**Hand-over after the customer visit: solar robot kit**

The customer sells science kits to schools and toy shops. They want a small wheeled robot figure that a child of eight builds and then runs either from a solar panel or from a hand-cranked generator, so that it shows where power comes from. No batteries. They plan 50,000 kits a year.

What it must do:
- Run from the solar module they already stock: 3 V, 0.24 W, 64 x 40 x 2.5 mm.
- Roll at 0.08 m/s or more on a level table in full sun, forward or backward, with an on/off switch.
- Move its head and both arms as it rolls.
- Let the child turn the panel at least 80 degrees to either side. It must stay where it is put.
- Run from the generator at two turns a second, with no more than 0.05 N m at the crank. The lead must reach half a metre. Small hands hold it, so its case may be 40 mm wide and 90 mm high at most. Only one supply is to be connected at a time.

Limits:
- Robot: 140 mm long, 125 mm wide with the panel upright, and 210 mm high wherever the panel is turned.
- Robot and generator together: 300 g.
- The child builds it with one small screwdriver, without glue or solder.
- Children will force the arms. Each must survive 0.45 N m at the shoulder.
- Toy safety to EN 71-1. Used indoors, and outdoors in dry weather.

Factory cost aim: 8 euros for the complete kit, unpacked. The customer was firm on this.

Processes and suppliers are open.

**Design reasoning**

**A quarter of a watt to spend**

Everything starts from 0.24 W at 3 V, which is 80 mA. At the 300 g limit, with a rolling coefficient of 0.05 and wheels of 70 mm, the axle needs 0.3 x 9.81 x 0.05 x 0.035 = 5 mN m. The arms and head add perhaps 1 mN m. I take a flat brushed motor, size 300, and expect 2,900 rpm and 0.4 mN m from it on this panel.

Three gear stages, 8:24, 10:30 and 10:36, give 32:1. The robot would then run at 0.33 m/s, off the table in seconds, with only 0.4 x 32 x 0.6 = 8 mN m at the axle. A fourth stage of 10:32 makes it 104:1. That gives 28 rpm, 0.10 m/s and 0.4 x 104 x 0.6 = 25 mN m, four times the need. Stall is only about 29 mN m, so in poor light the robot simply stops.

I would like the motor to lie parallel to the axle, but its can is 24.4 mm across and the first wheel's pin would be only 8 mm from its shaft. The can would cover the pin, which could then be held at one end only. So the motor stands shaft down above the train and drives a crown gear. Each idler runs on a 2 mm steel pin held in both shells. The gearbox is 30 x 32 x 74 mm, with a small turret through which the leads leave.

Both wheels sit on one axle, and a free 18 mm wheel runs 48 mm behind. Nobody asked for steering.

**One rod for two arms and a head**

A second motor would halve the current. An eccentric on each wheel would mean two rods and a head that still doesn't move. Instead, the left wheel alone carries an eccentric with a throw of 4.5 mm. A rod 75.5 mm long runs up to a pin 10 mm behind the left shoulder, so the arm swings by asin(4.5/10), about 27 degrees each way. A fork on the arm's disc pushes a ball on a yoke under the head, which turns about 16 degrees. The yoke's other ball swings the right arm the opposite way.

The strap lies inside the wheel's rim, so the rod steps inboard before it rises past the tyre. The left hub also runs in an upright on the base, close beside the eccentric, which takes the rod's load off the thin axle.

Now the forced arm. At the top of the stroke the rod's lever shrinks from 10 to 8.4 mm, so 0.45 N m is 54 N in the rod. The 4 mm pin sees 54 x 2.25 = 120 N mm, or 19 MPa. At the yoke, 12.5 mm from the shoulder axis, it is 36 N in mid-swing, and the tapered yoke arm reaches about 25 MPa. At the end of the swing the fork leans 27 degrees and pushes the ball with 29 N sideways and 15 N up or down. With the yoke 2.4 mm thick throughout, that would add up to 24 + 33 = 57 MPa in one corner beside the collar, and ABS yields near 45. So only its ends, which have to clear the forks, are 2.4 mm thick. From 21 to 15 mm off the neck's axis it thickens to 3.2 mm, and the corner sees 24 x 0.75 + 33 x 0.75² = 37 MPa. The yoke is still the weak piece. The cranked rod is 8 mm wide in its lower part, with two cheeks and a gusset; where it steps inboard, 54 x 10.2 = 550 N mm on 8 x 3.8 mm give 29 MPa. Rod and pin are still to be tested.

**Pointing the panel**

A panel on the head would be the simplest, but the head turns with every turn of the wheels. So the panel gets its own mast, which turns in a socket in the body's back. The frame is 85 x 60 mm. Its front edge stays about 4 mm behind the head at full turn, and its rear edge ends level with the base's tail.

Friction alone would creep. Panel and frame are some 22 g at 60 mm, so they turn the mast with 0.022 x 9.81 x 60 = 13 mN m when it lies sideways. Two ribs on the split end of the mast click into 22 flutes, one every 16.4 degrees. The panel is at most about 8 degrees off the child's aim, which costs 1% of the light. I expect about 44 mN m to leave a click, with a wide spread from moulding tolerance. A lug stops the mast at 98 degrees each way, before the panel reaches a tyre. The mast is polycarbonate for the sake of its springy prongs; the other stiff mouldings are ABS or acetal.

**The generator**

The lead is about 0.7 m long, so that it reaches half a metre with some slack after its turns inside the case. A size 130 motor for 6 V and 12,500 rpm serves as dynamo. Two stages, 36:10 and 32:8, would give 14:1 and 0.8 V at 120 rpm. With 30:10 between them it is 43:1, 5,180 rpm and 6 x 5,180/12,500 = 2.5 V before losses. At 0.05 N m the hand puts in 0.05 x 12.6 = 0.63 W, which leaves room for a poor dynamo. The gears stand one above the other and the dynamo lies below them in a pod at the back, so the case is 36 mm wide and 79 mm high.

Here the 8 euros decide. The pinion and the 30, 32 and 36 tooth gears are the same pieces in both units, as are the pins and the hub sleeves. Four gear moulds fill eight places. The bearings are plain plastic, with silicone grease. Ball bearings would add cost for a running load of a few newtons.

**Making 50,000**

At this volume everything in plastic is injection moulded, with walls near 1.5 mm. Cases part at their seams, so that bosses, ribs and bearings draw straight. Only the base and the body need a slide. Clear ABS lets the child see the gears. Gears, sleeves and the lower wheel are acetal. The tyres are TPE rings with a 61 mm bore, stretched on to a 62 mm seat.

Axle and crank shaft are cold-headed steel wire in steps: 2.7 mm ends, 3 mm journals, a 3.3 mm gear seat and a collar. The gear passes the knurled end freely and is pressed only on its own seat. The switch has stamped brass contacts and phosphor bronze wipers, staked on moulded studs. Motors, module, pins, screws, capacitor and spring terminals are bought.

**Wiring and building**

The supply's leads are caught in two conical springs on the back. From there red and black run to the switch, which breaks both poles, then to two springs on the tail, and on to the motor, with 100 nF across its tabs. Swapping the leads, or cranking backward, reverses the robot. The generator's lead goes once round a screw boss, so a pull doesn't reach the solder.

Gearbox, switch, wheels, head and generator come closed from the factory. The child fits the lower wheel and its lock, snaps in gearbox and body, and clips on the terminal box. The arms go over winged pegs and turn down, the left one with the rod. Then the switch snaps in, and two screws hold the wheels. Head, mast and panel push in last. A firm pull, I estimate 20 N, frees the mast for running on the generator.

**Check against the brief**

- Solar module: met; its 64 x 40 mm lie in the frame with about 0.2 mm of play on each side, and four clips hold it.
- Speed: 0.10 m/s against 0.08 by calculation; to be tested in sun. Both directions and the switch: met.
- Head and arms move: met.
- Panel: 98 degrees each way against 80, met. Holding in a click: to be tested over the mould's tolerance.
- Generator: case 36 x 79 mm against 40 x 90, and 0.7 m of lead against a reach of half a metre, met. Running at two turns a second within 0.05 N m: to be tested. The robot will be slower than in the sun.
- One supply at a time: missed in the hardware. The springs would take both pairs of leads, so only the instructions ensure it. Panel and generator must end in the same two-pole plug, with one socket for it on the back, which replaces the springs and comes wired to the switch. The plug has to go in either way round, so that the robot still reverses.
- Size: 122 mm long with an arm forward, 110 mm wide and 189 mm high at the panel's worst angle, against 140, 125 and 210; met.
- Mass: estimated below the 300 g; to be weighed.
- One screwdriver, no glue or solder: met.
- Arm at 0.45 N m: not shown yet. The 37 MPa in the yoke leave out the notch at its sharp corner with the collar, where a factor of 1.2 already reaches the yield near 45. That corner needs a radius; then to be tested. EN 71-1: to be tested.
- Dry use: to be tested; nothing is sealed, and nothing needs to be. For sun and heat, UV-stabilised grades have to be chosen, and the clear ABS and the mast's preloaded ribs aged in them.
- 50,000 a year: met by the processes; at half a minute a shot, a mould that makes one kit's share in each runs some 420 hours. Cost: not costed. Shared gears, plain bearings and snap joints serve it.

The weak spot is balance, and it stays open. The centre of mass lies only some 7 mm behind the axle with the panel, and about 2 mm without it. A sudden reversal can make the robot nod. The base's nose touches down after 9 degrees and stops it. A steel weight in the tail has to bring the centre of mass further back.

The model below doesn't have the supply plug and socket, the yoke's radii or the tail's weight yet. Next, and all four hold up its release:

1. Round the yoke's corners at the collar, and force both arms to 0.45 N m.
2. Choose the supply connector and fit it into the terminal box.
3. Weigh robot and generator together, and size the tail's weight within the 300 g.
4. Cost the kit with connector and weight against the 8 euros.

design.py (build123d, millimetres) builds the pieces and their assembly, and ends with product, the parts list, where each made piece names the folder of its shop programs. Its other words: bodies: what moves as one, the first standing still; joins: how the copies of a body hold; joints: a tree, each at 0 in the pose drawn; flexible: thin and springy; stops: copies that meet at the end of a range; loops: pins that close a linkage; couples: gears, screws, belts and cables; followers: pushed along until they touch; rolls: how it runs on the floor; cables: drawn only; order: each copy with the way it comes from, and how far; show: about six seconds of the product at work; along: threaded on before the wire is fixed; beside: lies by the product; pushed: stays until it is moved on; bends: pressed aside as the other moves; limbs: a latch, tab or flap that bends as part of its piece; yearly: how many are made in a year; spec: the ratings, loads, sizes and flows of such a product; drives: what moves each axis; tools: tool points with their payload. Part 1 of 3:

FILE: design.py
"""Solar and hand-crank robot kit: x forward, y to its left, z up, the origin on the floor under the axle."""
from functools import cache
from math import acos, asin, atan2, cos, degrees, dist, hypot, pi, radians, sin, tan

from build123d import *


# ---- mouldings in general
WALL = 1.5
RIB = 1.2
DRAFT = 1  # degrees
FINE_DRAFT = 0.6  # on ribs, bores and guiding faces
PLAY = 0.25  # running clearance, on the diameter or at each end
SLIP = 0.15  # clearance of what is only located
KNURL_TIGHT = 0.05  # of acetal on the axle and the crank shaft; the knurl bites 0.1 more and isn't drawn
LEAD = 0.3  # lead-in chamfer
PEG_D, PEG_CORE_D, PEG_BOSS_D, PEG_SPARE = 4.6, 2.2, 7, 0.3  # pegs that locate mouldings
DIRECTOR_W, DIRECTOR_H = 0.5, 0.35  # the ridge that melts in an ultrasonic weld
MARK_DEPTH = 0.2  # of the round marks on face and arms
HOOK_T, HOOK_W, HOOK_L, HOOK_BARB, HOOK_NOSE = 1.2, 4, 5.6, 0.55, 2.4  # snap hooks
HOOK_GAP, LATCH_PLAY, SHORT_NOSE, HOOK_WINDOW = 0.1, 0.2, 1.4, 1.8  # across a hook and under its barb
SCREW_D, SCREW_L, SCREW_HEAD_D, SCREW_HEAD_H = 2.2, 8, 4.2, 1.8  # pan-head tapping screw, ISO 7049 ST2.2
PILOT_D, SCREW_HOLE_D, SCREW_FLOOR, WELL_D = 1.65, 2.4, 2, 5
PILOT_DEPTH = SCREW_L - SCREW_FLOOR + 1
WELL_BOSS_D, SCREW_BOSS_D, SPIGOT_H = 7.4, 4.6, 1
WIRE_D, PAIR = 1.1, 0.6  # 28 AWG, and half the pitch of two side by side
NIP, NIP_W = 0.9, 2.6  # the gap that grips a pair of leads where they leave a case

# ---- base
BASE_Z, DECK_Z, DECK_CHAMFER = 7, 16, 1.2
NOSE_X, NOSE_Y, CORNER_X, BASE_Y = 45, 21, 31, 32.5
WAIST_X, RAMP_X, TAIL_X, TAIL_Y, TAIL_RISE = -16, -21, -75, 15, 10
SOCKET_TOP, SOCKET_GAP = 30, 0.15
SOCKET_SLOT_X, SOCKET_SLOT_W, SOCKET_SLOT_TOP = 14, 2, 27.5
UPRIGHT_Y, UPRIGHT_T, UPRIGHT_R, UPRIGHT_LEAN = 29.5, 2.7, 9.5, 14
ROLLER_X, ROLLER_D, ROLLER_W, STUB_D, STUB_L = -48, 18, 5, 3, 2.5  # lower wheel
ROLLER_BAY, LOCK_SPAN, LOCK_W, LOCK_HOOK_L = (20.5, 5.6), 28, 11, 7
LOCK_Z = (ROLLER_D - STUB_D - PLAY) / 2
TERMINAL_D, TERMINAL_H, TERMINAL_TIP_D, TERMINAL_COILS = 5, 10.5, 3.6, 15
TERMINAL_CREST = 0.3
TERMINAL_PITCH = TERMINAL_H / TERMINAL_COILS
TERMINAL_FOOT, TERMINAL_FOOT_D = 8, 3.4  # the narrow foot is twisted in until the cone sits on the rim, and its coils form their own thread
TERMINAL_SEAT_D, TERMINAL_TUBE_D = 3, 6.8
TERMINAL_BOSS_D, TAIL_TERMINAL_X, TAIL_TERMINAL_Y, TAIL_TERMINAL_Z = 7.6, -68, 6, 25.6

# ---- gears of module 0.5, 20 degrees, which run in silicone grease like all shafts
MODULE, PRESSURE_ANGLE, SHIFT, BACKLASH = 0.5, 20, 0.3, 0.08
MOTOR_TEETH, CROWN_TEETH, SMALL_TEETH, SECOND_TEETH, THIRD_TEETH, OUTPUT_TEETH = 8, 24, 10, 30, 32, 36
FACE, OUTPUT_FACE, SMALL_FACE, MOTOR_FACE, GEAR_GAP = 2.5, 3, 4.4, 3.8, 0.8
PINION_HUB_D, PINION_HUB_L, PINION_TIGHT = 5.2, 2.6, 0.02  # only the hub grips, on a fine knurl of 2.05 next to the motor's nose
CROWN_R, CROWN_T, CROWN_TOOTH = (5.6, 6.8), 1.6, (1.05, 0.25, 1.1)  # tooth: root, tip, height
CROWN_PLAY, CROWN_PAD_D = {1: 0.05, -1: 0.15}, 2.4  # behind and before the crown; a pad backs it where the pinion pushes it off
CROWN_PINION_L, OUTPUT_HUB_D, OUTPUT_HUB_L = 5.3, 5.6, 4
PIN_D, PIN_L, PIN_HOLE_D, PIN_BOSS_D, PIN_CORE_D = 2, 18, 2.1, 4.4, 2.4  # dowel pin ISO 2338 between two blind holes
PIN_TIGHT, PIN_GRIP, FUNNEL = 0.03, 3.5, 0.6  # in the generator the pins are pressed into the back, and funnels in the front find them
AXLE_D, AXLE_GRIP = 3, 5.5
AXLE_END_D, AXLE_SEAT_D, AXLE_COLLAR_T = 2.7, 3.3, 1  # stepped, so that gear and bearings pass the ends' knurls freely
HEX_AF, SLEEVE_L, SLEEVE_FLANGE_D = 6, 13, 8
REDUCTION = CROWN_TEETH / MOTOR_TEETH * SECOND_TEETH * THIRD_TEETH * OUTPUT_TEETH / SMALL_TEETH**3

# ---- motors: size 300 drives the robot, size 130 is the dynamo
MOTOR = dict(d=24.4, flats=None, body=12.3, cap=2.5, tabs=2.5, boss=6, boss_h=1.2, shaft=8)
DYNAMO = dict(d=20.1, flats=15.1, body=25, cap=5, tabs=3, boss=6.1, boss_h=1.6, shaft=9)
MOTOR_SHAFT_D, TAB_T, TAB_SPREAD, BRUSH_HOLDER = 2, 0.4, 0.33, (7, 20, 1.2)
MOTOR_RPM, MOTOR_TORQUE, MOTOR_STALL, EFFICIENCY = 2900, 0.0004, 0.00046, 0.6  # on the panel's 3 V and 80 mA, 90 mA when stalled
CAPACITOR_D, CAPACITOR_T, CAPACITOR_LEG_D, CAPACITOR_PITCH, CAPACITOR_H = 5, 2, 0.5, 2.5, 5.5

# ---- gearbox, in its own frame: X forward, Y up from the axle, Z from the seam to the right
AXLE_Z, SEAM_Y = 35, 2
CASE_X, CASE_W, CASE_TOP, CASE_R, CASE_EDGE = 2.5, 30, 55, 4, 2.5
CASE_FOOT = DECK_Z - AXLE_Z
CASE_DEPTH, TURRET_DEPTH = {1: 18, -1: 14}, {1: 10, -1: 3.5}  # right and left shell
TURRET_W, TURRET_TOP, TURRET_R = 11, 65, 2.5
CASE_SCREWS = [(CASE_X + 10.7, 34.3), (CASE_X - 10.7, 34.3), (CASE_X, -14.6)]
CASE_HOOK_X = 10.5
RIDGE_X, RIDGE_H, RIDGE_Y = -8.5, 3, 10  # on the gearbox's top, for the body's tongues
AXLE_BOSS_D, AXLE_BOSS_END, BEARING_L = 8, 24.5, 3.5
MOTOR_Y, MOTOR_Z, CRADLE_Y, CRADLE_PLAY = 38.5, 4, (41.5, 46.5), 0.05
KEEPER_X = (BRUSH_HOLDER[0] + WALL) / 2
CROWN_AT, SECOND_LEAN = (CASE_X, 27), 12
CROWN_Z = MOTOR_Z + MODULE * (MOTOR_TEETH / 2 + SHIFT + 1.25) + CROWN_T
SECOND_Z = CROWN_Z - CROWN_T - CROWN_PINION_L + GEAR_GAP + FACE
THIRD_Z = SECOND_Z - FACE - GEAR_GAP
OUTPUT_Z = THIRD_Z - FACE - GEAR_GAP
AXLE_START = -CASE_DEPTH[-1] - PLAY - AXLE_GRIP
AXLE_L = AXLE_BOSS_END + PLAY + AXLE_GRIP - AXLE_START

# ---- wheels: Z outward from the middle of the tyre
TRACK, TYRE_CORD, TYRE_TIGHT, RIM_R = 84, 4, 1, 33
SEAT_R = AXLE_Z - TYRE_CORD
GROOVE = TYRE_CORD / 2 + 0.2
WHEEL_WALL = 1.2
DOME_H, DOME_BELLY, DISH_R, DISH_Z = 13, (24, 9), 9.5, 7.5
WEB_Z, WHEEL_PEG_R, WHEEL_PEG_L, WHEEL_PEGS = 1.7, 26.6, 3, 3
DOME_RING_R, DOME_RING_Z = 20, 6
DOME_PANELS, DOME_PANEL_R, DOME_PANEL_W, DOME_PANEL_DEPTH = 12, (21.5, 28.5), 6.5, 0.3
RIM_TAB_R, RIM_TAB_W, RIM_TAB_Z = (29, 32.5), 2.6, 6
HUB_D, HUB_TIP_D, HUB_TIP_Z = 9.4, 8, 8.5
THROW, ECCENTRIC_D, ECCENTRIC_Z = 4.5, 20, -9
WHEEL_TURN = 102  # of the right wheel with its sleeve, which takes the knurl at any angle
SLEEVE_END = {1: AXLE_BOSS_END - SEAM_Y + PLAY + SLEEVE_L, -1: CASE_DEPTH[-1] + SEAM_Y + PLAY + SLEEVE_L}

# ---- body
BODY_Y, BACK_X, CHEST_X, BODY_TOP, BODY_CHAMFER, BODY_WALL = 20.5, -16, 17, 119, 4.5, 1.6
BODY_EDGE = [(-6, 0), (-6, 43), (-3, 46), (-3, 75), (CHEST_X + 1, 93)]  # front edge of the sides
BODY_RIB_Y, BODY_RIB_X, BODY_RIB_Z = 12, -12.8, (36, 84)
TONGUE_Y, TONGUE_T = (4.5, 9.5), 2
SHOULDER_Z, SHOULDER_Y, SHOULDER_D, SHOULDER_TIP, SHOULDER_FLANGE_D = 110, 25, 6, 32, 10
WING_SPAN, WING_T, WING_L = 13, 2.6, 3
SHOULDER_PLAY, RAIL_DROP, RAIL_L = 0.15, 15.2, 9  # on each side of the disc, whose rim leans on a rail under the peg
NECK_D, NECK_BOSS_D, NECK_PAD_W, NECK_FOOT, NECK_SLIT, NECK_BARB = 6, 12, 9.4, 113, 2.4, 0.55
WIRE_HOLE_D, WIRE_HOLE_Y, WIRE_HOLE_Z = 4, 10, 104
MAST_SOCKET_D, MAST_SOCKET_X, MAST_BORE, PRONG_X = 11.6, -29, 8.8, -22.2
MAST_BOSS_D, MAST_BOSS_X = 10.8, -10.5  # the socket runs on into the chest
CLICKS, CLICK_BORE, CLICK_DEPTH, CLICK_LAND, CLICK_L = 22, 7.2, 0.35, 0.1, 2.6  # flutes with flanks of 45 degrees that hold the mast where it is set
ADAPTER_X, ADAPTER_DEPTH, ADAPTER_W, ADAPTER_Z, ADAPTER_R = -18, 14, 30, (54, 100), 3
ADAPTER_STEP, ADAPTER_PEG_Z, ADAPTER_PEG_L = (9, 0.4), (62, 92), 5
ADAPTER_HOOK_Y, ADAPTER_HOOK_Z = 3, 78
BACK_TERMINAL_Y, BACK_TERMINAL_Z = -10, (92, 79)

# ---- arms, drawn hanging: Z outward from the disc's inner face
DISC_R, DISC_H, DISC_RIM, DISC_WEB_R, DISC_WEB_T = 16, 6.3, 2.6, 8.5, 1.8
KEYHOLE_ANGLE, ARM_T, ARM_PANEL = 108, 3, (1.6, 0.5)
ARM_OUTLINE = [(-6.5, -14), (-6.5, -22), (-3.5, -28.5), (23, -32), (23.5, -26.8), (5.3, -22.7), (5.3, -14.5)]
ARM_PANEL_TOP, ARM_PANEL_END = -18.5, 20
CLAW_AT, CLAW_D, CLAW_BORE, CLAW_W, CLAW_GAP, CLAW_ANGLE = (29, -29.5), 15, 9, 7, 6, -15
LUG_T, LUG_H, LUG_R, LUG_PROUD = 2.2, 3.7, (8.8, 18.5), 0.7
ARM_MARK_D, ELBOW_MARK_AT, WEB_MARK_R, WEB_MARK_ANGLE = 3.4, (-1.5, -23.5), 5.8, 55
ARM_PIN_R, ARM_PIN_D = 10, 4  # on the left arm

# ---- link: X from the strap to the eye, Z outward from the rod's inner face
LINK_L, LINK_Y, ROD_W, ROD_T, ROD_BEVEL = 75.5, 20.8, 4.4, 3, 0.8
EYE_D, EYE_T = 7.6, 3.9  # the eye stands proud of the rod, and keeps it off the arm's elbow
STRAP_Z, CRANKED_X, GUSSET = (12.2, 21.4), (15.2, 19), 8
CRANKED_W, CHEEK_T, GUSSET_T, ROD_WAIST_X = 8, 2, 2.4, 40  # wide enough for an arm that is forced by hand

# ---- head: origin in the middle of the yoke
YOKE_Z, YOKE_R, YOKE_T, YOKE_W, YOKE_BALL_D, COLLAR_D = 122.5, 23.5, 2.4, (9, 2.6), 4.4, 20
YOKE_ROOT_T, YOKE_RAMP = 3.2, (15, 21)  # thick enough for a forced arm; it thins before it reaches the forks
HEAD_Z, HEAD_R, HEAD_BACK, HEAD_SEAM, HEAD_EDGE, HEAD_FACE = 145, 20, -5.5, -3.5, 6.5, 9
HEAD_LIP, THROAT_D = 2, 6.4
FACE_EYE_D, FACE_EYE_DEPTH, FACE_EYE_Y, FACE_EYE_Z = 8, 1.2, 8, 5.5
CHIN_MARK_D, CHIN_MARK_Z = 6.4, -14.5

# ---- switch: X to the left, Y up from the pivot, Z forward from the seam
SWITCH_X, SWITCH_Z, SWITCH_R, SWITCH_DEPTH, SWITCH_EDGE, SWITCH_THROW = 30.5, 25.5, 17, 7.5, 2.4, 35
SWITCH_SCREWS, SWITCH_HOOK_X, SWITCH_NOTCH_Y = [(12.5, -5), (-12.5, -5)], 10, 2
PLUG_X, PLUG_DEPTH, PLUG_L, PLUG_GAP = (-6, 4), 4.8, 7.5, 0.08  # stands in the base, off centre so that it goes in one way only
LABEL_R, LABEL_DROP, LABEL_DEPTH = 13.5, 4, 0.3  # the recess for a sticker
LEVER_L, LEVER_W, LEVER_T, LEVER_HUB_D, LEVER_KNOB = 28, 5, 3, 13, (8.6, 4.4)
LEVER_FLUTE_W, LEVER_FLUTE_R, LEVER_FLUTE_DEPTH = 2.2, (15, 23), 0.5
LEVER_SLOT_Z = LEVER_T / 2 + 0.2
PIVOT_D, PIVOT_Z, PIVOT_BOSS_D, THRUST_D, THRUST_Z = 3.6, 5, 6.6, 5, 2.5
WIRE_POST_D, WIRE_POST_Z, WIRE_POST_ANGLES = 1.5, 3.3, (135, 225, 315)  # pinch the leads against the pivot's boss, clear of the wiper
CONTACT_W, CONTACT_T, CONTACT_R, CONTACT_CORNER, CONTACT_PITCH = 3.6, 0.4, (4.2, 13.6), 0.5, 4.8
STUD_D, STUD_R, STUD_HEAD_D, STUD_HEAD_H = 1.5, 7.8, 2.8, 0.65  # staked over a contact or a wiper
TRACK_R, TRACK_ANGLE, DETENT, OFF_POCKET_R = 14.6, 62, 0.15, 9  # the fingers drop off the track: on to the contacts, or into blind pockets
WIPER_T, WIPER_ROOT, WIPER_FINGER_W, WIPER_ANGLE, WIPER_BEND_R, WIPER_TAIL = 0.2, 4.2, 2.4, 30, 0.5, 1.2
WIPER_PLATE, WIPER_PLATE_R, WIPER_STUDS = (6.2, -4, 3.7), 2, [(4.4, 1.5), (-4.4, 1.5)]  # half its width, its back and its front
WIPER_FREE = 3.5  # degrees by which the fingers are bent further than they sit
CONTACT_Z = SWITCH_DEPTH - WALL - CONTACT_T
CONTACT_HOLE_D, WIPER_HOLE, WIPER_CROTCH = STUD_D + 0.1, THRUST_D + 0.1, WIPER_ROOT + 1.5
WIPER_W = CONTACT_PITCH + WIPER_FINGER_W
WIPER_MID_R = WIPER_BEND_R + WIPER_T / 2
WIPER_RUN = (CONTACT_Z - LEVER_T / 2 - WIPER_T - 2 * WIPER_MID_R * (1 - cos(radians(WIPER_ANGLE)))) / sin(radians(WIPER_ANGLE))

# ---- mast and panel
MAST_X, MAST_H, MAST_D, MAST_FLUTE = -47.5, 43.6, 5.4, (1.8, 0.6)
CLICK = 360 / CLICKS
MAST_LEAN, MAST_SWING = CLICK, 6 * CLICK  # its lug stops it before the panel reaches a wheel
MAST_TIP_D, MAST_FLATS, MAST_SLIT, MAST_BARB = 6.8, 4.2, (9.5, 3), 0.5
COLLAR_T, JOURNAL_T, MAST_LUG = 1.3, 2, (3, 4)  # the lug's length and width
PRONG_SLIT, PRONG_RIB_L, PRONG_BARB, PRONG_BARB_W = 3.3, 1.6, 0.8, 3.4  # both prongs click; the lower one also keeps the mast in
PRONG_PRELOAD = 0.15  # each rib stands so far beyond its flute, so that both prongs press in every click
PANEL_TILT, PANEL_W, PANEL_L, PANEL_H, PANEL_CORNER, PANEL_TOP_T = 11, 60, 85, 7, (14, 17), 2
PANEL_WALL, PANEL_STEP, PANEL_STEP_DEPTH = 1.2, ((5, 28), (18, 4.5)), 0.8
PANEL_SOCKET_D, PANEL_SOCKET_L, PANEL_RIB_H, PANEL_HOLE = 9.8, 13, 6.5, (-7, 6)
CELL_W, CELL_L, CELL_T, CELL_SUNK, CELL_GAP = 40, 64, 2.5, 1.5, 0.15
CELL_STRIPS, CELL_STRIP_PITCH, CELL_BEVEL = 3, 18.5, 0.7
CELL_LINES, CELL_LINE, CELL_LINE_PITCH = 6, (32, 0.35, 0.1), 2.8
CELL_PAD_Y, CELL_PAD_PITCH, CELL_PAD_D, CELL_RIB_Y, CELL_NIP_Y = 19, 9, 4, 26, 12
CLIP_Y, CLIP_Z, CLIP_W, CLIP_BARB, CLIP_SLIT = 20, LATCH_PLAY - CELL_SUNK, 8, 0.5, 1.3
CLIP_T, CLIP_RAMP = 0.95, 25  # at its root, and degrees of lead-in

# ---- generator: Y up from its foot, Z from the seam toward the crank
GEN_AT, GEN_TURN, GEN_WALL = (75, 105), -20, 1.4  # it stands by the robot while the panel is plugged in
CRANK_Y, GEN_R, GEN_LEAN, GEN_TRUNK_Y = 62, 17, -2, 11
GEN_DEPTH, GEN_EDGE = {1: 12, -1: 7}, {1: 9, -1: 5}  # front and back shell
FOOT_R, FOOT_Y, FOOT_H, FOOT_ARCH = 18, 6, 27, (9, 3)
GEN_COLLAR_D, GEN_COLLAR_Z, GEN_BEARING_Z = 24, 17, 12.5
GEN_RING_D, GEN_RING_Z = 25.6, 14
GEN_PANEL_W, GEN_PANEL_Y, GEN_PANEL_H = 15, (18, 50), 0.5
GEN_SLIT = (1, 3.4)  # grips the lead in the roof of the arch
COIL_AT, COIL_R, COIL_TURNS = (-5, 125), 28, 2  # the slack of its lead, which is 0.7 m long
DYNAMO_Z, POD_Z, POD_EDGE, DYNAMO_RIB_Y, DYNAMO_POST_D = -1, -31.4, 4, 4.9, 3.4
DYNAMO_PLAY = 0.1  # on the diameter of its nose, between the posts that keep its pinion in mesh
DYNAMO_POST_R = (DYNAMO["boss"] + DYNAMO_PLAY + DYNAMO_POST_D) / 2
FIN_X, FIN_T, FIN_OUTLINE = 5, 2, [(73, -5), (70, -11), (38, -27.5), (38, -5)]
GEN_SCREWS = [(12, 52), (-12, 52), (0, 11)]
GEN_FAST_Z, GEN_PIN_Z = 7, -7.7
GEN_SLOW_Z = GEN_FAST_Z - FACE - GEAR_GAP
GEN_CRANK_GEAR_Z = GEN_SLOW_Z - FACE - GEAR_GAP
CRANK_SHAFT_Z = (-8.25, GEN_BEARING_Z + PLAY + AXLE_GRIP)
CRANK_Z, CRANK_HUB_R, CRANK_HUB_H, CRANK_R, CRANK_W, CRANK_T = 17.5, 13, 14.5, 30, 9, 6
KNOB_D, KNOB_L, KNOB_POST_D, KNOB_POST_L, KNOB_FLUTES, KNOB_SCREW_HEAD_D = 9.5, 24, 4.8, 17, 8, 6
CRANK_FLOOR, KNOB_SHOULDER = GEN_BEARING_Z + PLAY + SLEEVE_L - CRANK_Z, KNOB_POST_L - 2 * PLAY


def polar(r, angle, about=(0, 0)):
    return about[0] + r * cos(radians(angle)), about[1] + r * sin(radians(angle))


def bearing(a, b):
    return degrees(atan2(b[1] - a[1], b[0] - a[0]))


def meet(a, ra, b, rb, side):
    """The point ra from a and rb from b, to the left (1) or the right (-1) of the line from a to b."""
    d = dist(a, b)
    return polar(ra, bearing(a, b) + side * degrees(acos((ra**2 + d**2 - rb**2) / (2 * ra * d))), a)


def centres(teeth, mate=SMALL_TEETH):
    return MODULE * (teeth + mate) / 2


def meshed(driver_at, driver_turn, driver_teeth, at, teeth):
    """How a gear is turned whose gaps take the driver's teeth."""
    line = bearing(driver_at, at)
    return line + 180 + 180 / teeth - (driver_turn - line) * driver_teeth / teeth


def slope(length, draft=FINE_DRAFT):
    return length * tan(radians(draft))


# ---- places that follow from the sizes
SECOND_AT = polar(centres(SECOND_TEETH), -90 - SECOND_LEAN, CROWN_AT)
THIRD_AT = meet((0, 0), centres(OUTPUT_TEETH), SECOND_AT, centres(THIRD_TEETH), -1)
GEAR_L = FACE + SMALL_FACE
CASE_GEARS = [(CROWN_AT, CROWN_Z, CROWN_T + CROWN_PINION_L), (SECOND_AT, SECOND_Z, GEAR_L), (THIRD_AT, THIRD_Z, GEAR_L)]
CASE_PINS = [(at, top - length / 2) for at, top, length in CASE_GEARS]
GEN_SLOW_AT = (0, CRANK_Y - centres(OUTPUT_TEETH))
GEN_FAST_AT = (0, GEN_SLOW_AT[1] - centres(SECOND_TEETH))
DYNAMO_AT = (0, GEN_FAST_AT[1] - centres(THIRD_TEETH, MOTOR_TEETH))
GEN_GEARS = [(GEN_SLOW_AT, GEN_SLOW_Z), (GEN_FAST_AT, GEN_FAST_Z)]
ECCENTRIC_AT = (0, AXLE_Z + THROW)
ARM_PIN_AT = meet(ECCENTRIC_AT, LINK_L, (0, SHOULDER_Z), ARM_PIN_R, 1)
ARM_ANGLE = 180 - bearing((0, SHOULDER_Z), ARM_PIN_AT)
HEAD_ANGLE = degrees(asin((YOKE_Z - SHOULDER_Z) * tan(radians(ARM_ANGLE)) / YOKE_R))
FORK = YOKE_BALL_D + PLAY
STRAP_BORE = ECCENTRIC_D + PLAY
RAMP = TAIL_RISE / (RAMP_X - TAIL_X)


# ---- features that many mouldings share

def drafted(sketch, z0, z1, mode=Mode.ADD, plane=Plane.XY, draft=FINE_DRAFT):
    """Extrudes the sketch from z0 to z1 of the plane; it narrows by the draft on the way."""
    with BuildPart() as prism:
        extrude(sketch, abs(z1 - z0), dir=(0, 0, 1), taper=draft)
        if (prism.part.center().Z > 0) != (z1 > z0):
            mirror(about=Plane.XY, mode=Mode.REPLACE)
    add(plane.offset(z0) * prism.part, mode=mode)


def turned(points, mode=Mode.ADD, place=Location()):
    """Revolves an outline of (radius, z) about Z; a pair of points in it is an arc through the first to the second."""
    with BuildPart() as solid:
        with BuildSketch(Plane.XZ):
            with BuildLine():
                last = points[0]
                for step in [*points[1:], points[0]]:
                    arc = isinstance(step[0], tuple)
                    ThreePointArc(last, *step) if arc else Line(last, step)
                    last = step[1] if arc else step
            make_face()
        revolve(axis=Axis.Z)
    add(place * solid.part, mode=mode)


def post(at, z0, z1, d, mode=Mode.ADD, plane=Plane.XY, draft=FINE_DRAFT, lead=0):
    """A boss or peg from its root at z0 to its tip at z1, where it is d across."""
    way = 1 if z1 > z0 else -1
    tip = [(d / 2, z1 - way * lead), (d / 2 - lead, z1)] if lead else [(d / 2, z1)]
    turned([(0, z0), (d / 2 + slope(abs(z1 - z0), draft), z0), *tip, (0, z1)], mode, plane.location * Pos(*at))


def bore(at, z0, z1, d, plane=Plane.XY, draft=0, lead=LEAD):
    """A cored hole from its chamfered mouth at z0 to z1, where it is d across."""
    way, mouth = 1 if z1 > z0 else -1, d / 2 + slope(abs(z1 - z0), draft)
    start = [(mouth + lead, z0), (mouth, z0 + way * lead)] if lead else [(mouth, z0)]
    turned([(0, z0), *start, (d / 2, z1), (0, z1)], Mode.SUBTRACT, plane.location * Pos(*at))


def oblong(x0, x1, y0, y1, r=0):
    with BuildSketch() as outline:
        with Locations(((x0 + x1) / 2, (y0 + y1) / 2)):
            RectangleRounded(abs(x1 - x0), abs(y1 - y0), r) if r else Rectangle(abs(x1 - x0), abs(y1 - y0))
    return outline.sketch


def figure(*points, inset=0):
    with BuildSketch() as outline:
        with BuildLine():
            Polyline(*points, close=True)
        make_face()
        if inset:
            offset(amount=-inset, kind=Kind.INTERSECTION)
    return outline.sketch


def arch(r, drop, lean=0, corner=0):
    """A round top about the origin on two flanks that lean out on their way down."""
    x, y = polar(r, lean)
    foot = x + slope(drop + y, lean)
    with BuildSketch() as outline:
        with BuildLine():
            Polyline((-x, y), (-foot, -drop), (foot, -drop), (x, y))
            ThreePointArc((x, y), (0, r), (-x, y))
        make_face()
        if corner:
            fillet(outline.vertices().group_by(Axis.Y)[0], corner)
    return outline.sketch


def hook(x, way, deck, root=HOOK_T):
    """A snap hook that hangs through the deck, its barb on the side `way` of x."""
    catch, back = deck - HOOK_L, x - way * HOOK_T
    return figure((x - way * root, deck + 1), (x, deck + 1), (x, catch), (x + way * HOOK_BARB, catch), (x + way * HOOK_BARB, catch - 0.4),
                  (x - way * LEAD, catch - HOOK_NOSE), (back, catch - HOOK_NOSE))


def hook_slot(more=0):
    """The slot for a hook whose face is at x = 0 and whose barb points to +X."""
    half = HOOK_W / 2 + HOOK_GAP + more
    return oblong(-HOOK_T - HOOK_BARB - HOOK_GAP - more, HOOK_GAP + more, -half, half)


def hook_window(length, floor):
    """The opening under the barb of a standing hook, down through its floor."""
    more = slope(length + floor)
    with BuildPart() as window:
        drafted(oblong(-more, HOOK_WINDOW + more, -HOOK_W / 2 - LEAD - more, HOOK_W / 2 + LEAD + more), -floor, length)
    return window.part


def standing_hook(place, length, floor, nose=HOOK_NOSE):
    """A snap hook on a floor of that thickness; its barb points to +X of its place and catches at `length`."""
    top = length + nose
    side = figure((-HOOK_T - slope(length), 0), (HOOK_BARB, 0), (HOOK_BARB, length + 0.4), (-LEAD, top), (slope(nose) - HOOK_T, top))
    with BuildPart() as stem:
        drafted(oblong(-HOOK_W, HOOK_W, -HOOK_W / 2, HOOK_W / 2), 0, top + 1)
        extrude(Plane.XZ * side, HOOK_W, both=True, mode=Mode.INTERSECT)
    add(place * stem.part)
    add(place * hook_window(length, floor), mode=Mode.SUBTRACT)


def split_pin(d, length, barb, slit_l, slit_w, draft=0, nose=HOOK_NOSE):
    """A pin along Z whose two prongs, at +X and -X, snap behind a wall at `length`."""
    r, tip = d / 2, length + nose
    with BuildPart() as pin:
        turned([(0, length), (r + barb, length), (r + barb, length + 0.4), (r - 0.4, tip), (0, tip)])
        Box(2 * d, 0.6 * d, 2 * tip, mode=Mode.INTERSECT)
        post((0, 0), 0, length, d, draft=draft)
        for way in (1, -1):
            drafted(oblong(-slit_w / 2, slit_w / 2, tip - slit_l, tip + 1, 0.5), way * (r + barb), 0, Mode.SUBTRACT, Plane.XZ)
    return pin.part


def peg(at, back, z0, z1, plane=Plane.XY):
    """A peg from z0 to z1, cored from the back of its wall."""
    post(at, z0, z1, PEG_D, plane=plane, lead=LEAD)
    bore(at, back, z1 - (RIB if z1 > z0 else -RIB), PEG_CORE_D, plane, FINE_DRAFT, 0)


def peg_hole(at, z0, z1, fit):
    """Takes a peg that ends at z1, with the same fit along its whole taper."""
    bore(at, z0, z1 + (PEG_SPARE if z1 > z0 else -PEG_SPARE), PEG_D + fit, draft=FINE_DRAFT)


def terminal_seat(at, mouth, way):
    """The bore for a terminal spring's foot, which comes in at `mouth` and points the way of Z that is given."""
    bore(at, mouth, mouth + way * TERMINAL_FOOT, TERMINAL_SEAT_D - slope(TERMINAL_FOOT), draft=FINE_DRAFT)


def energy_director(r, z):
    """The ridge round a seam as it is moulded; it is drawn into the piece that it is welded to."""
    turned([(r - DIRECTOR_W / 2, z), (r + DIRECTOR_W / 2, z), (r, z + DIRECTOR_H)])


def stud(at, root, face, staked):
    """A stud through a strip of metal whose far side is at `face`, with its head or as it is moulded."""
    way = 1 if face > root else -1
    with BuildPart() as part:
        post(at, root, face if staked else face + way * STUD_HEAD_H * (STUD_HEAD_D / STUD_D) ** 2, STUD_D, draft=0)
        if staked:
            post(at, face, face + way * STUD_HEAD_H, STUD_HEAD_D, draft=0)
    return part.part


def pilot(at, z0, z1):
    bore(at, z0, z1, PILOT_D, draft=FINE_DRAFT)


def hexagon(across_flats):
    with BuildSketch() as outline:
        RegularPolygon(across_flats / 2, 6, major_radius=False)
    return outline.sketch


def hex_socket(mouth, floor, tip):
    """The seat of a hub sleeve, with the well for its screw beyond."""
    drafted(hexagon(HEX_AF + SLIP + 2 * slope(floor - mouth)), mouth, floor, Mode.SUBTRACT)
    turned([(0, mouth), (HEX_AF * 0.6 + LEAD, mouth), (0, mouth + HEX_AF * 0.6 + LEAD)], Mode.SUBTRACT)
    bore((0, 0), floor, floor + SCREW_FLOOR, SCREW_HOLE_D, lead=0)
    bore((0, 0), tip, floor + SCREW_FLOOR, WELL_D, draft=FINE_DRAFT)


def screw_wells(screws, depth):
    """Wells for the screws that close a case, each with a recess for the other shell's boss."""
    way = 1 if depth > 0 else -1
    for at in screws:
        bore(at, depth, way * (SPIGOT_H + SCREW_FLOOR), WELL_D, draft=FINE_DRAFT, lead=0)
        bore(at, 0, way * SPIGOT_H, SCREW_BOSS_D + SLIP)
        bore(at, 0, depth, SCREW_HOLE_D, lead=0)


def screw_bosses(screws, way=1):
    for at in screws:
        post(at, 0, way * SPIGOT_H, SCREW_BOSS_D, draft=0, lead=LEAD)
        pilot(at, way * SPIGOT_H, way * (SPIGOT_H - PILOT_DEPTH))


def gear_seat(top, length, side, play=PLAY):
    """Where a shell's boss ends beside an idler."""
    return top + play if side > 0 else top - length - play


# ---- base

def base_block(inset=0, below=0):
    """The base as one solid; with an inset, the room under its deck."""
    half = [(NOSE_X, NOSE_Y), (CORNER_X, BASE_Y), (WAIST_X, BASE_Y), (TAIL_X, TAIL_Y)]
    ridge = lambda z: [(NOSE_X + 1, z), (RAMP_X, z), (TAIL_X - 1, z + TAIL_RISE + RAMP)]
    with BuildPart() as block:
        drafted(figure(*half, *[(x, -y) for x, y in half[::-1]], inset=inset), BASE_Z - below, DECK_Z + 2 * TAIL_RISE, draft=DRAFT)
        extrude(Plane.XZ * figure(*ridge(DECK_Z - inset), *ridge(BASE_Z - below)[::-1]), BASE_Y + 1, both=True, mode=Mode.INTERSECT)
    return block.part


HOOK_PLACES = [place for way in (1, -1) for place in (  # each hook's barb points along X of its place
    Pos(CASE_X + way * CASE_HOOK_X, SEAM_Y - HOOK_W / 2) * Rot(0, 0, 90 - way * 90),
    Pos(BODY_EDGE[0][0] - HOOK_W / 2, way * (BODY_Y - LEAD)) * Rot(0, 0, way * 90),
    Pos(SWITCH_X - HOOK_W / 2, way * SWITCH_HOOK_X) * Rot(0, 0, way * 90))]


def deck_under(x):
    return DECK_Z - WALL + RAMP * max(RAMP_X - x, 0)


def hub_d(z):
    """The diameter of the left wheel's hub at z of the wheel."""
    return HUB_D + 2 * slope(z - hub_end(-1))


def hub_end(side):
    return SLEEVE_END[side] - SLEEVE_L + RIB + PLAY - TRACK / 2


UPRIGHT_BORE = hub_d(UPRIGHT_Y + UPRIGHT_T - TRACK / 2) + 2 * PLAY
TAIL_TERMINALS = [(TAIL_TERMINAL_X, way * TAIL_TERMINAL_Y) for way in (-1, 1)]
LOCK_HOOKS = [Rot(0, 0, turn) * Pos(LOCK_SPAN / 2, 0) for turn in (0, 180)]
LOCK_CATCH = LOCK_Z + LOCK_HOOK_L - LATCH_PLAY
SOCKET_Y = sum(CASE_DEPTH.values()) / 2 + SOCKET_GAP


def socket_slot(way):
    """The slot in a side of the gearbox's socket; it is open through the deck."""
    with BuildPart() as slot:
        drafted(oblong(SOCKET_SLOT_X - SOCKET_SLOT_W / 2, SOCKET_SLOT_X + SOCKET_SLOT_W / 2, way * (SOCKET_Y - LEAD), way * (SOCKET_Y + WALL + LEAD)),
                BASE_Z - 1, SOCKET_SLOT_TOP)
    return slot.part


def plug_outline(more):
    """The switch's plug at the deck, seen from above."""
    return oblong(SWITCH_X - PLUG_DEPTH - more, SWITCH_X + PLUG_DEPTH + more, PLUG_X[0] - more, PLUG_X[1] + more)


def make_base():
    with BuildPart() as room:
        add(base_block(WALL, 1))
        for at in TAIL_TERMINALS:
            post(at, TAIL_TERMINAL_Z, TAIL_TERMINAL_Z - TERMINAL_FOOT, TERMINAL_TUBE_D, Mode.SUBTRACT)
    with BuildPart() as bay:  # walls that hold the lower wheel
        top, (length, width) = DECK_Z + TAIL_RISE, ROLLER_BAY
        grown = RIB + slope(top - LOCK_Z)
        end = LOCK_SPAN / 2 + HOOK_WINDOW - LEAD + grown
        drafted(oblong(-end, end, -width / 2 - grown, width / 2 + grown, 2), top, LOCK_Z)
        drafted(oblong(-length / 2, length / 2, -width / 2, width / 2, 1), LOCK_Z, top, Mode.SUBTRACT)
        extrude(Plane.XZ * Pos(0, ROLLER_D / 2) * arch((STUB_D + PLAY) / 2, STUB_D, DRAFT), LOCK_W, both=True, mode=Mode.SUBTRACT)
        split(bisect_by=Plane((0, 0, deck_under(ROLLER_X) + WALL / 2), z_dir=(RAMP, 0, 1)), keep=Keep.BOTTOM)
    with BuildPart() as socket:
        x, y = CASE_W / 2 + SOCKET_GAP, SOCKET_Y
        drafted(oblong(CASE_X - x - WALL, CASE_X + x + WALL, -y - WALL, y + WALL, 3), DECK_Z, SOCKET_TOP)
        x, y = x + slope(SOCKET_TOP - DECK_Z), y + slope(SOCKET_TOP - DECK_Z)
        drafted(oblong(CASE_X - x, CASE_X + x, -y, y, 1.8), SOCKET_TOP, DECK_Z, Mode.SUBTRACT)
    with BuildPart() as upright:
        drafted(oblong(-2 * UPRIGHT_R, 2 * UPRIGHT_R, UPRIGHT_Y, UPRIGHT_Y + UPRIGHT_T), DECK_Z - WALL, AXLE_Z + UPRIGHT_R + 1)
        extrude(Plane.XZ * Pos(0, AXLE_Z) * arch(UPRIGHT_R, AXLE_Z, UPRIGHT_LEAN), BASE_Y + 1, both=True, mode=Mode.INTERSECT)
        bore((0, AXLE_Z), -UPRIGHT_Y - UPRIGHT_T, -UPRIGHT_Y, UPRIGHT_BORE, Plane.XZ, lead=0.6)
    with BuildPart() as base:
        add(base_block())
        deck = [f for f in base.faces() if f.normal_at().Z > 0.9]
        chamfer([e for f in deck for e in f.edges() if abs(e.center().X - RAMP_X) > 1], DECK_CHAMFER)
        add(upright.part)
        add(socket.part)
        add(room.part, mode=Mode.SUBTRACT)
        add(Pos(ROLLER_X, 0) * bay.part)
        for place in LOCK_HOOKS:  # slots for the lock's hooks, which are freed from above
            pocket = hook_slot(0.2) + oblong(0, HOOK_WINDOW - LEAD, -HOOK_W / 2 - LEAD, HOOK_W / 2 + LEAD)
            drafted(Pos(ROLLER_X, 0) * place * hook_slot(slope(LOCK_HOOK_L)), LOCK_Z, LOCK_CATCH, Mode.SUBTRACT)
            drafted(Pos(ROLLER_X, 0) * place * pocket, DECK_Z + TAIL_RISE, LOCK_CATCH, Mode.SUBTRACT)
        drafted(plug_outline(PLUG_GAP + WALL), DECK_Z - WALL, DECK_Z - PLUG_L)  # the sleeve for the switch's plug, ribbed to the nose
        for y in (PLUG_X[0] - WALL / 2, PLUG_X[1] + WALL / 2):
            drafted(oblong(CASE_X + CASE_W / 2, NOSE_X - WALL / 2, y - RIB / 2, y + RIB / 2), DECK_Z - WALL, DECK_Z - PLUG_L + 1)
        drafted(plug_outline(PLUG_GAP), DECK_Z, BASE_Z, Mode.SUBTRACT)
        drafted(plug_outline(PLUG_GAP + 0.5), DECK_Z, DECK_Z - 0.6, Mode.SUBTRACT, draft=45)
        add([socket_slot(way) for way in (1, -1)], mode=Mode.SUBTRACT)
        for at in TAIL_TERMINALS:
            post(at, deck_under(at[0]), TAIL_TERMINAL_Z, TERMINAL_BOSS_D)
            terminal_seat(at, TAIL_TERMINAL_Z, -1)
        half = HOOK_W / 2 + HOOK_GAP
        for place in HOOK_PLACES:  # slots with a catch under the deck
            drafted(place * oblong(HOOK_GAP, HOOK_GAP + WALL, -half - 1, half + 1), DECK_Z - WALL, DECK_Z - HOOK_L + LATCH_PLAY)
            drafted(place * hook_slot(), DECK_Z - WALL, DECK_Z, Mode.SUBTRACT, draft=0)
    return base.part


def make_lower_wheel():
    r, z, stub, end = ROLLER_D / 2, ROLLER_W / 2, STUB_D / 2, ROLLER_W / 2 + STUB_L
    with BuildPart() as wheel:
        turned([(0, 0), (r, 0), ((r - 0.15, z / 2), (r - 0.6, z)), (r - 1.8, z), (r - 2, 0.7), (stub + 0.55, 0.7), (stub + 0.5, z),
                (stub, z), (stub, end - LEAD), (stub - LEAD, end), (0, end)])
        mirror(about=Plane.XY)
    return wheel.part


def make_wheel_lock():
    length, width = ROLLER_BAY
    with BuildPart() as lock:
        half = LOCK_SPAN / 2 + HOOK_WINDOW + 2
        drafted(oblong(-half, half, -LOCK_W / 2, LOCK_W / 2, 3), 0, -WALL, draft=DRAFT)
        drafted(oblong(-length / 2, length / 2, -width / 2, width / 2, 1), 0, -WALL, Mode.SUBTRACT, draft=DRAFT)
        for place in LOCK_HOOKS:
            standing_hook(place, LOCK_HOOK_L, WALL)
    return lock.part


def make_terminal_spring():  # its close-wound coils are drawn as one ribbed cone
    pitch = TERMINAL_PITCH
    radius = lambda k: (TERMINAL_D + (TERMINAL_TIP_D - TERMINAL_D) * max(k - 3, 0) / (TERMINAL_COILS - 3)) / 2
    coils = [((radius(k + 0.5) + TERMINAL_CREST, (k + 0.5) * pitch), (radius(k + 1), (k + 1) * pitch)) for k in range(TERMINAL_COILS)]
    with BuildPart() as spring:
        foot, low = TERMINAL_FOOT_D / 2, -TERMINAL_FOOT
        turned([(foot - 0.6, low), (foot - LEAD, low), (foot, low + pitch), (foot, 0), (radius(0), 0), *coils,
                (radius(TERMINAL_COILS) - 0.4, TERMINAL_H), (radius(0) - 0.5, 3 * pitch), (foot - 0.6, 0)])
    return spring.part


# ---- gears and shafts: each gear's back lies on z = 0, and its pinion points to -z

@cache
def teeth_outline(teeth):
    """Involute teeth, the first on +X. Pinions are shifted out and wheels in, so centre distances stay standard."""
    shift, addendum = (SHIFT, 0.85) if teeth <= SMALL_TEETH else (-SHIFT, 1)
    alpha, pitch = radians(PRESSURE_ANGLE), MODULE * teeth / 2
    base, tip, root = pitch * cos(alpha), pitch + MODULE * (addendum + shift), pitch - MODULE * (1.25 - shift)
    involute = lambda angle: tan(angle) - angle
    thick = MODULE * (pi / 2 + 2 * shift * tan(alpha)) - BACKLASH / 2
    half = lambda r: degrees(thick / (2 * pitch) + involute(alpha) - involute(acos(min(base / r, 1))))
    low = max(base, root)
    with BuildSketch() as tooth:
        with BuildLine():
            for way in (1, -1):
                ThreePointArc(*[polar(r, way * half(r)) for r in (low, low + 0.45 * (tip - low), tip)])
            Line(polar(tip, -half(tip)), polar(tip, half(tip)))
            Polyline(*[polar(r, way * half(low)) for r, way in ((low, -1), (root - 0.2, -1), (root - 0.2, 1), (low, 1))])
        make_face()
    with BuildSketch() as outline:
        Circle(root)
        with PolarLocations(0, teeth):
            add(tooth.sketch)
    return outline.sketch


def make_pinion():
    with BuildPart() as pinion:
        extrude(teeth_outline(MOTOR_TEETH), -MOTOR_FACE)
        post((0, 0), -MOTOR_FACE - PINION_HUB_L, -MOTOR_FACE, PINION_HUB_D, draft=0)
        bore((0, 0), -MOTOR_FACE - PINION_HUB_L, -MOTOR_FACE, MOTOR_SHAFT_D - PINION_TIGHT)
        bore((0, 0), 0, -MOTOR_FACE, MOTOR_SHAFT_D, lead=0)
    return pinion.part


def idler_bore(length):
    """The bore that runs on a pin, with a lead-in at each end."""
    for mouth in (0, -length):
        bore((0, 0), mouth, -length / 2, PIN_D + 0.2)


def make_crown_gear():
    root, tip, height = CROWN_TOOTH
    with BuildPart() as tooth:
        flanks = figure((-root / 2, -CROWN_T), (root / 2, -CROWN_T), (tip / 2, -CROWN_T - height), (-tip / 2, -CROWN_T - height))
        extrude(Plane.YZ.offset(CROWN_R[0]) * flanks, CROWN_R[1] - CROWN_R[0] - 0.05, dir=(1, 0, 0))
    with BuildPart() as gear:
        post((0, 0), 0, -CROWN_T, 2 * CROWN_R[1], draft=0)
        with PolarLocations(0, CROWN_TEETH):
            add(tooth.part)
        extrude(Pos(0, 0, -CROWN_T) * teeth_outline(SMALL_TEETH), -CROWN_PINION_L)
        idler_bore(CROWN_T + CROWN_PINION_L)
    return gear.part


def compound_gear(teeth):
    with BuildPart() as gear:
        extrude(teeth_outline(teeth), -FACE)
        extrude(Pos(0, 0, -FACE) * teeth_outline(SMALL_TEETH), -SMALL_FACE)
        idler_bore(GEAR_L)
    return gear.part


def make_gear_30():
    return compound_gear(SECOND_TEETH)


def make_gear_32():
    return compound_gear(THIRD_TEETH)


def make_gear_36():
    with BuildPart() as gear:
        extrude(teeth_outline(OUTPUT_TEETH), -OUTPUT_FACE)
        post((0, 0), 0, OUTPUT_HUB_L, OUTPUT_HUB_D)
        bore((0, 0), OUTPUT_HUB_L, -OUTPUT_FACE, AXLE_SEAT_D - KNURL_TIGHT)
    return gear.part


def make_pin():
    with BuildPart() as pin:
        Cylinder(PIN_D / 2, PIN_L, align=(Align.CENTER, Align.CENTER, Align.MIN))
        chamfer(pin.edges().filter_by(GeomType.CIRCLE), 0.2)
    return pin.part


def shaft_outline(length, gear, sleeves):
    """A headed shaft as (radius, z): a seat for the gear whose back is at `gear`, a collar for its hub to stop on, and a thinner end for each sleeve."""
    end, journal, seat, collar = AXLE_END_D / 2, AXLE_D / 2, AXLE_SEAT_D / 2, OUTPUT_HUB_D / 2
    plain = [(0, 0), (journal - LEAD, 0), (journal, LEAD)]
    stepped = [(0, 0), (end - LEAD, 0), (end, LEAD), (end, AXLE_GRIP - LEAD), (journal, AXLE_GRIP)]
    start, stop = gear - OUTPUT_FACE, gear + OUTPUT_HUB_L
    middle = [(journal, start), (seat, start + LEAD), (seat, stop), (collar, stop), (collar, stop + AXLE_COLLAR_T), (journal, stop + AXLE_COLLAR_T)]
    return [*(stepped if sleeves == 2 else plain), *middle, *[(r, length - z) for r, z in stepped[::-1]]]


AXLE = dict(length=AXLE_L, gear=OUTPUT_Z - AXLE_START, sleeves=2)
CRANK_SHAFT = dict(length=CRANK_SHAFT_Z[1] - CRANK_SHAFT_Z[0], gear=GEN_CRANK_GEAR_Z - CRANK_SHAFT_Z[0], sleeves=1)


def make_axle():  # knurled under the gear and the sleeves
    with BuildPart() as axle:
        turned(shaft_outline(**AXLE))
    return axle.part


def make_crank_shaft():  # knurled under the gear and the sleeve
    with BuildPart() as shaft:
        turned(shaft_outline(**CRANK_SHAFT))
    return shaft.part


def make_hub_sleeve():
    with BuildPart() as sleeve:
        post((0, 0), 0, RIB, SLEEVE_FLANGE_D)
        drafted(hexagon(HEX_AF + 2 * slope(SLEEVE_L - RIB)), RIB, SLEEVE_L)
        chamfer(sleeve.edges().group_by(Axis.Z)[-1], LEAD)
        bore((0, 0), 0, AXLE_GRIP, AXLE_END_D - KNURL_TIGHT)
        pilot((0, 0), SLEEVE_L, AXLE_GRIP)
    return sleeve.part


def screw(head_d):
    head, shank = SCREW_HEAD_D / 2, SCREW_D / 2
    washer = [(head_d / 2, 0), (head_d / 2, 0.5), (head, 0.5)] if head_d > SCREW_HEAD_D else [(head, 0)]
    with BuildPart() as part:
        turned([(0, -SCREW_L), (0.2, -SCREW_L), (shank, 0.8 * SCREW_D - SCREW_L), (shank, 0), *washer, (head, 1),
                ((head - 0.2, 1.5), (head - 0.7, SCREW_HEAD_H)), (0, SCREW_HEAD_H)])
        with Locations((0, 0, SCREW_HEAD_H)):
            for angle in (0, 90):
                Box(SCREW_D, 0.5, 2, rotation=(0, 0, angle), mode=Mode.SUBTRACT)
    return part.part


def make_screw():
    return screw(SCREW_HEAD_D)


def make_knob_screw():
    return screw(KNOB_SCREW_HEAD_D)


# ---- motors: the can's front lies on z = 0, and the shaft points to +z

def can(d, flats, body, cap, tabs, boss, boss_h, shaft):
    with BuildPart() as motor:
        for less, z0, z1 in ((0, cap - body, 0), (1, -body, cap - body)):
            with BuildSketch(Plane.XY.offset(z0)):
                Circle((d - less) / 2)
                if flats:
                    Rectangle(d + 1, flats - less, mode=Mode.INTERSECT)
            extrude(amount=z1 - z0)
        fillet(motor.faces().sort_by(Axis.Z)[-1].edges(), 0.9)
        post((0, 0), -body - tabs / 2, boss_h, boss, draft=0)
        bore((0, 0), boss_h, -boss_h - 1, MOTOR_SHAFT_D + 0.04, lead=0)
        with Locations(*[(way * d * TAB_SPREAD, 0, -body - tabs / 2) for way in (1, -1)]):
            Box(TAB_T, d / 10, tabs)
    return motor.part


def rotor(boss_h, shaft, **_):  # only the shaft's end is drawn
    with BuildPart() as part:
        post((0, 0), -boss_h - 0.9, shaft, MOTOR_SHAFT_D, draft=0, lead=0.2)
    return part.part


def make_motor():
    with BuildPart() as motor:
        add(can(**MOTOR))
        with Locations((0, 0, -MOTOR["body"])):  # the end cap's brush holder keys it in the gearbox
            Box(*BRUSH_HOLDER, align=(Align.CENTER, Align.CENTER, Align.MAX))
    return motor.part


def make_motor_shaft():
    return rotor(**MOTOR)


def make_dynamo():
    return can(**DYNAMO)


def make_dynamo_shaft():
    return rotor(**DYNAMO)

def make_capacitor():  # across the motor's tabs
    reach = MOTOR["d"] * TAB_SPREAD - TAB_T / 2
    with BuildPart() as part:
        with BuildLine():
            FilletPolyline((reach, 0), (CAPACITOR_PITCH / 2, 0), (CAPACITOR_PITCH / 2, CAPACITOR_H), radius=0.8)
        with BuildSketch(Plane.YZ.offset(reach)):
            Circle(CAPACITOR_LEG_D / 2)
        sweep()
        mirror(about=Plane.YZ)
        post((0, CAPACITOR_H), -CAPACITOR_T / 2, CAPACITOR_T / 2, CAPACITOR_D, draft=0, lead=LEAD)
    return part.part


# ---- gearbox

def case_block(side, inset=0):
    """The right (1) or left (-1) half of the gearbox as one solid; with an inset, the room in it."""
    parts = []
    for width, low, top, r, depth, edge in ((CASE_W, CASE_FOOT + inset, CASE_TOP, CASE_R, CASE_DEPTH[side], CASE_EDGE),
                                            (TURRET_W, CASE_TOP - 2 * CASE_R, TURRET_TOP, TURRET_R, TURRET_DEPTH[side], 2)):
        with BuildPart() as part:
            drafted(oblong(CASE_X - width / 2 + inset, CASE_X + width / 2 - inset, low, top - inset, r - inset), 0, side * (depth - inset))
            fillet(part.faces().sort_by(Axis.Z)[-1 if side > 0 else 0].edges(), edge - inset)
        parts.append(part.part)
    with BuildPart() as block:
        add(parts)
    return block.part


def turret_notch():
    return oblong(CASE_X - NIP_W / 2, CASE_X + NIP_W / 2, TURRET_TOP - 2 * WALL, TURRET_TOP + 2)


def case_shell(side):
    depth, x0, x1 = side * CASE_DEPTH[side], CASE_X - CASE_W / 2, CASE_X + CASE_W / 2
    motor_top = MOTOR_Y + MOTOR["body"]
    with BuildPart() as ribs:  # shelf, cradles and keepers round the motor
        drafted(oblong(x0, x1, MOTOR_Y - WALL, MOTOR_Y), depth, 0)
        for y in CRADLE_Y:
            drafted(oblong(x0, x1, y - WALL / 2, y + WALL / 2), depth, 0)
        for d, y0, y1 in ((MOTOR["d"] + CRADLE_PLAY, MOTOR_Y, motor_top), (MOTOR["boss"] + PLAY, MOTOR_Y - 2 * WALL, MOTOR_Y)):
            seat = Plane.XZ.offset(-y0) * Pos(CASE_X, MOTOR_Z) * Rot(0, 0, 90 - side * 90) * arch(d / 2, MOTOR_Z + 1, 2)
            if side > 0 or d > 2 * MOTOR_Z:
                extrude(seat, y1 - y0, dir=(0, 1, 0), mode=Mode.SUBTRACT)
        for x in (CASE_X - KEEPER_X, CASE_X + KEEPER_X):
            drafted(oblong(x - WALL / 2, x + WALL / 2, motor_top + SLIP, CASE_TOP), depth, MOTOR_Z + side * 5)
    with BuildPart() as room:
        add(case_block(side, WALL))
        add(ribs.part, mode=Mode.SUBTRACT)
        for at in CASE_SCREWS:
            post(at, depth, 0, WELL_BOSS_D if side > 0 else SCREW_BOSS_D + 1.6, Mode.SUBTRACT)
    with BuildPart() as shell:
        add(case_block(side))
        drafted(oblong(RIDGE_X, RIDGE_X + WALL, CASE_TOP - 1, CASE_TOP + RIDGE_H), 0, side * RIDGE_Y + SEAM_Y)
        add(room.part, mode=Mode.SUBTRACT)
        for (at, top, length), (_, middle) in zip(CASE_GEARS, CASE_PINS):
            seat = gear_seat(top, length, side, CROWN_PLAY[side] if at == CROWN_AT else PLAY)
            end = middle + side * (PIN_L / 2 + (0 if side > 0 else 0.2))
            post(at, depth - side * WALL, seat, PIN_BOSS_D)
            bore(at, seat, end, PIN_HOLE_D)
            bore(at, depth, end + side * RIB, PIN_CORE_D, draft=FINE_DRAFT, lead=0)
        drafted(turret_notch(), 0, side * NIP / 2, Mode.SUBTRACT, draft=0)
    return shell.part


def make_gearbox_right_shell():
    with BuildPart() as shell:
        add(case_shell(1))
        screw_wells(CASE_SCREWS, CASE_DEPTH[1])
        post(polar(CROWN_R[0], 90, CROWN_AT), CASE_DEPTH[1] - WALL, CROWN_Z + CROWN_PLAY[1], CROWN_PAD_D, lead=LEAD)
        post((0, 0), CASE_DEPTH[1], AXLE_BOSS_END, AXLE_BOSS_D)
        bore((0, 0), CASE_DEPTH[1] - WALL, AXLE_BOSS_END - BEARING_L + 0.5, AXLE_BOSS_D - 2 * WALL, draft=FINE_DRAFT, lead=0)
        bore((0, 0), AXLE_BOSS_END - BEARING_L + 0.5, AXLE_BOSS_END, AXLE_D + 0.2)
        for way in (1, -1):
            drafted(hook(CASE_X + way * CASE_HOOK_X, way, CASE_FOOT), 0, HOOK_W)
    return shell.part


def make_gearbox_left_shell():
    depth = CASE_DEPTH[-1]
    with BuildPart() as shell:
        add(case_shell(-1))
        screw_bosses(CASE_SCREWS)
        for at in CASE_SCREWS:
            bore(at, -depth, SPIGOT_H - PILOT_DEPTH - RIB, SCREW_BOSS_D - 1, draft=FINE_DRAFT, lead=0)
        post((0, 0), WALL - depth, BEARING_L - depth, AXLE_D + 2 * WALL)
        bore((0, 0), BEARING_L - depth, -depth, AXLE_D + 0.2)
    return shell.part


# ---- wheels

def dome_arc(under=0):
    """The dome's curve from its dish to its rim, or one that lies so far under it."""
    return (DISH_R + WHEEL_WALL, DOME_H - under), ((DOME_BELLY[0], DOME_BELLY[1] - under), (RIM_R - 1, GROOVE + WALL - under))


WHEEL_PEGS_AT = [polar(WHEEL_PEG_R, 360 * k / WHEEL_PEGS) for k in range(WHEEL_PEGS)]
SKIRT_R = SEAT_R - WHEEL_WALL


def make_wheel_dome():
    with BuildPart() as room:
        turned([(0, -GROOVE), (RIM_R, -GROOVE), (RIM_R, 0), dome_arc(WALL)[1][1], (dome_arc(WALL)[1][0], dome_arc(WALL)[0]),
                (DISH_R + WHEEL_WALL - 0.3, DISH_Z - WHEEL_WALL), (0, DISH_Z - WHEEL_WALL)])
        post((0, 0), -GROOVE, DOME_H, 2 * (SKIRT_R - slope(DOME_H + GROOVE, DRAFT)), Mode.INTERSECT, draft=DRAFT)
        turned([(DOME_RING_R - 0.45, DOME_RING_Z), (DOME_RING_R + 0.45, DOME_RING_Z), (DOME_RING_R + 0.55, DOME_H), (DOME_RING_R - 0.55, DOME_H)], Mode.SUBTRACT)
        for at in WHEEL_PEGS_AT:
            post(at, DOME_H, WEB_Z, PEG_BOSS_D, Mode.SUBTRACT)
    with BuildPart() as panels:
        with BuildSketch():
            with PolarLocations(sum(DOME_PANEL_R) / 2, DOME_PANELS, 180 / DOME_PANELS):
                Rectangle(DOME_PANEL_R[1] - DOME_PANEL_R[0], DOME_PANEL_W)
        extrude(amount=DOME_H)
        turned([(0, 0), (0, DOME_H), *dome_arc(DOME_PANEL_DEPTH), (RIM_R - 1, 0)], Mode.SUBTRACT)
    with BuildPart() as dome:
        turned([(0, DISH_Z), (DISH_R - 0.3, DISH_Z), (DISH_R, DOME_H), *dome_arc(), (RIM_R, GROOVE + 0.9), (RIM_R, GROOVE),
                (SEAT_R + slope(GROOVE, DRAFT), GROOVE), (SEAT_R - slope(GROOVE, DRAFT), LEAD - GROOVE), (SEAT_R - LEAD, -GROOVE), (0, -GROOVE)])
        drafted(Rot(0, 0, -180 / WHEEL_PEGS) * oblong(*RIM_TAB_R, -RIM_TAB_W / 2, RIM_TAB_W / 2), GROOVE + 0.5, RIM_TAB_Z, draft=DRAFT)
        add(room.part, mode=Mode.SUBTRACT)
        add(panels.part, mode=Mode.SUBTRACT)
        bore((0, 0), DISH_Z - WHEEL_WALL, DISH_Z, HUB_TIP_D + 0.4)
        for at in WHEEL_PEGS_AT:
            peg_hole(at, WEB_Z, WEB_Z + WHEEL_PEG_L, SLIP)
    return dome.part


def wheel_disc(side):
    spigot, inner = SKIRT_R - 0.15, -GROOVE - WHEEL_WALL
    with BuildPart() as disc:
        turned([(0, WEB_Z), (spigot - 0.5, WEB_Z), (spigot - 0.05, WEB_Z - 0.5), (spigot, -GROOVE), (RIM_R, -GROOVE), (RIM_R, inner + LEAD), (RIM_R - LEAD, inner),
                (spigot - WHEEL_WALL + 0.2, inner), (spigot - WHEEL_WALL - 0.2, WEB_Z - WHEEL_WALL), (0, WEB_Z - WHEEL_WALL)])
        post((0, 0), WEB_Z - WHEEL_WALL, hub_end(side), HUB_D, lead=LEAD)
        post((0, 0), WEB_Z, HUB_TIP_Z, HUB_TIP_D, lead=LEAD)
        for at in WHEEL_PEGS_AT:
            peg(at, WEB_Z - WHEEL_WALL, WEB_Z, WEB_Z + WHEEL_PEG_L)
        hex_socket(hub_end(side), SLEEVE_END[side] - TRACK / 2, HUB_TIP_Z)
        energy_director((SKIRT_R + SEAT_R - LEAD) / 2, -GROOVE)  # melts into the end of the dome's skirt
    return disc.part


def make_right_wheel_disc():
    return wheel_disc(1)
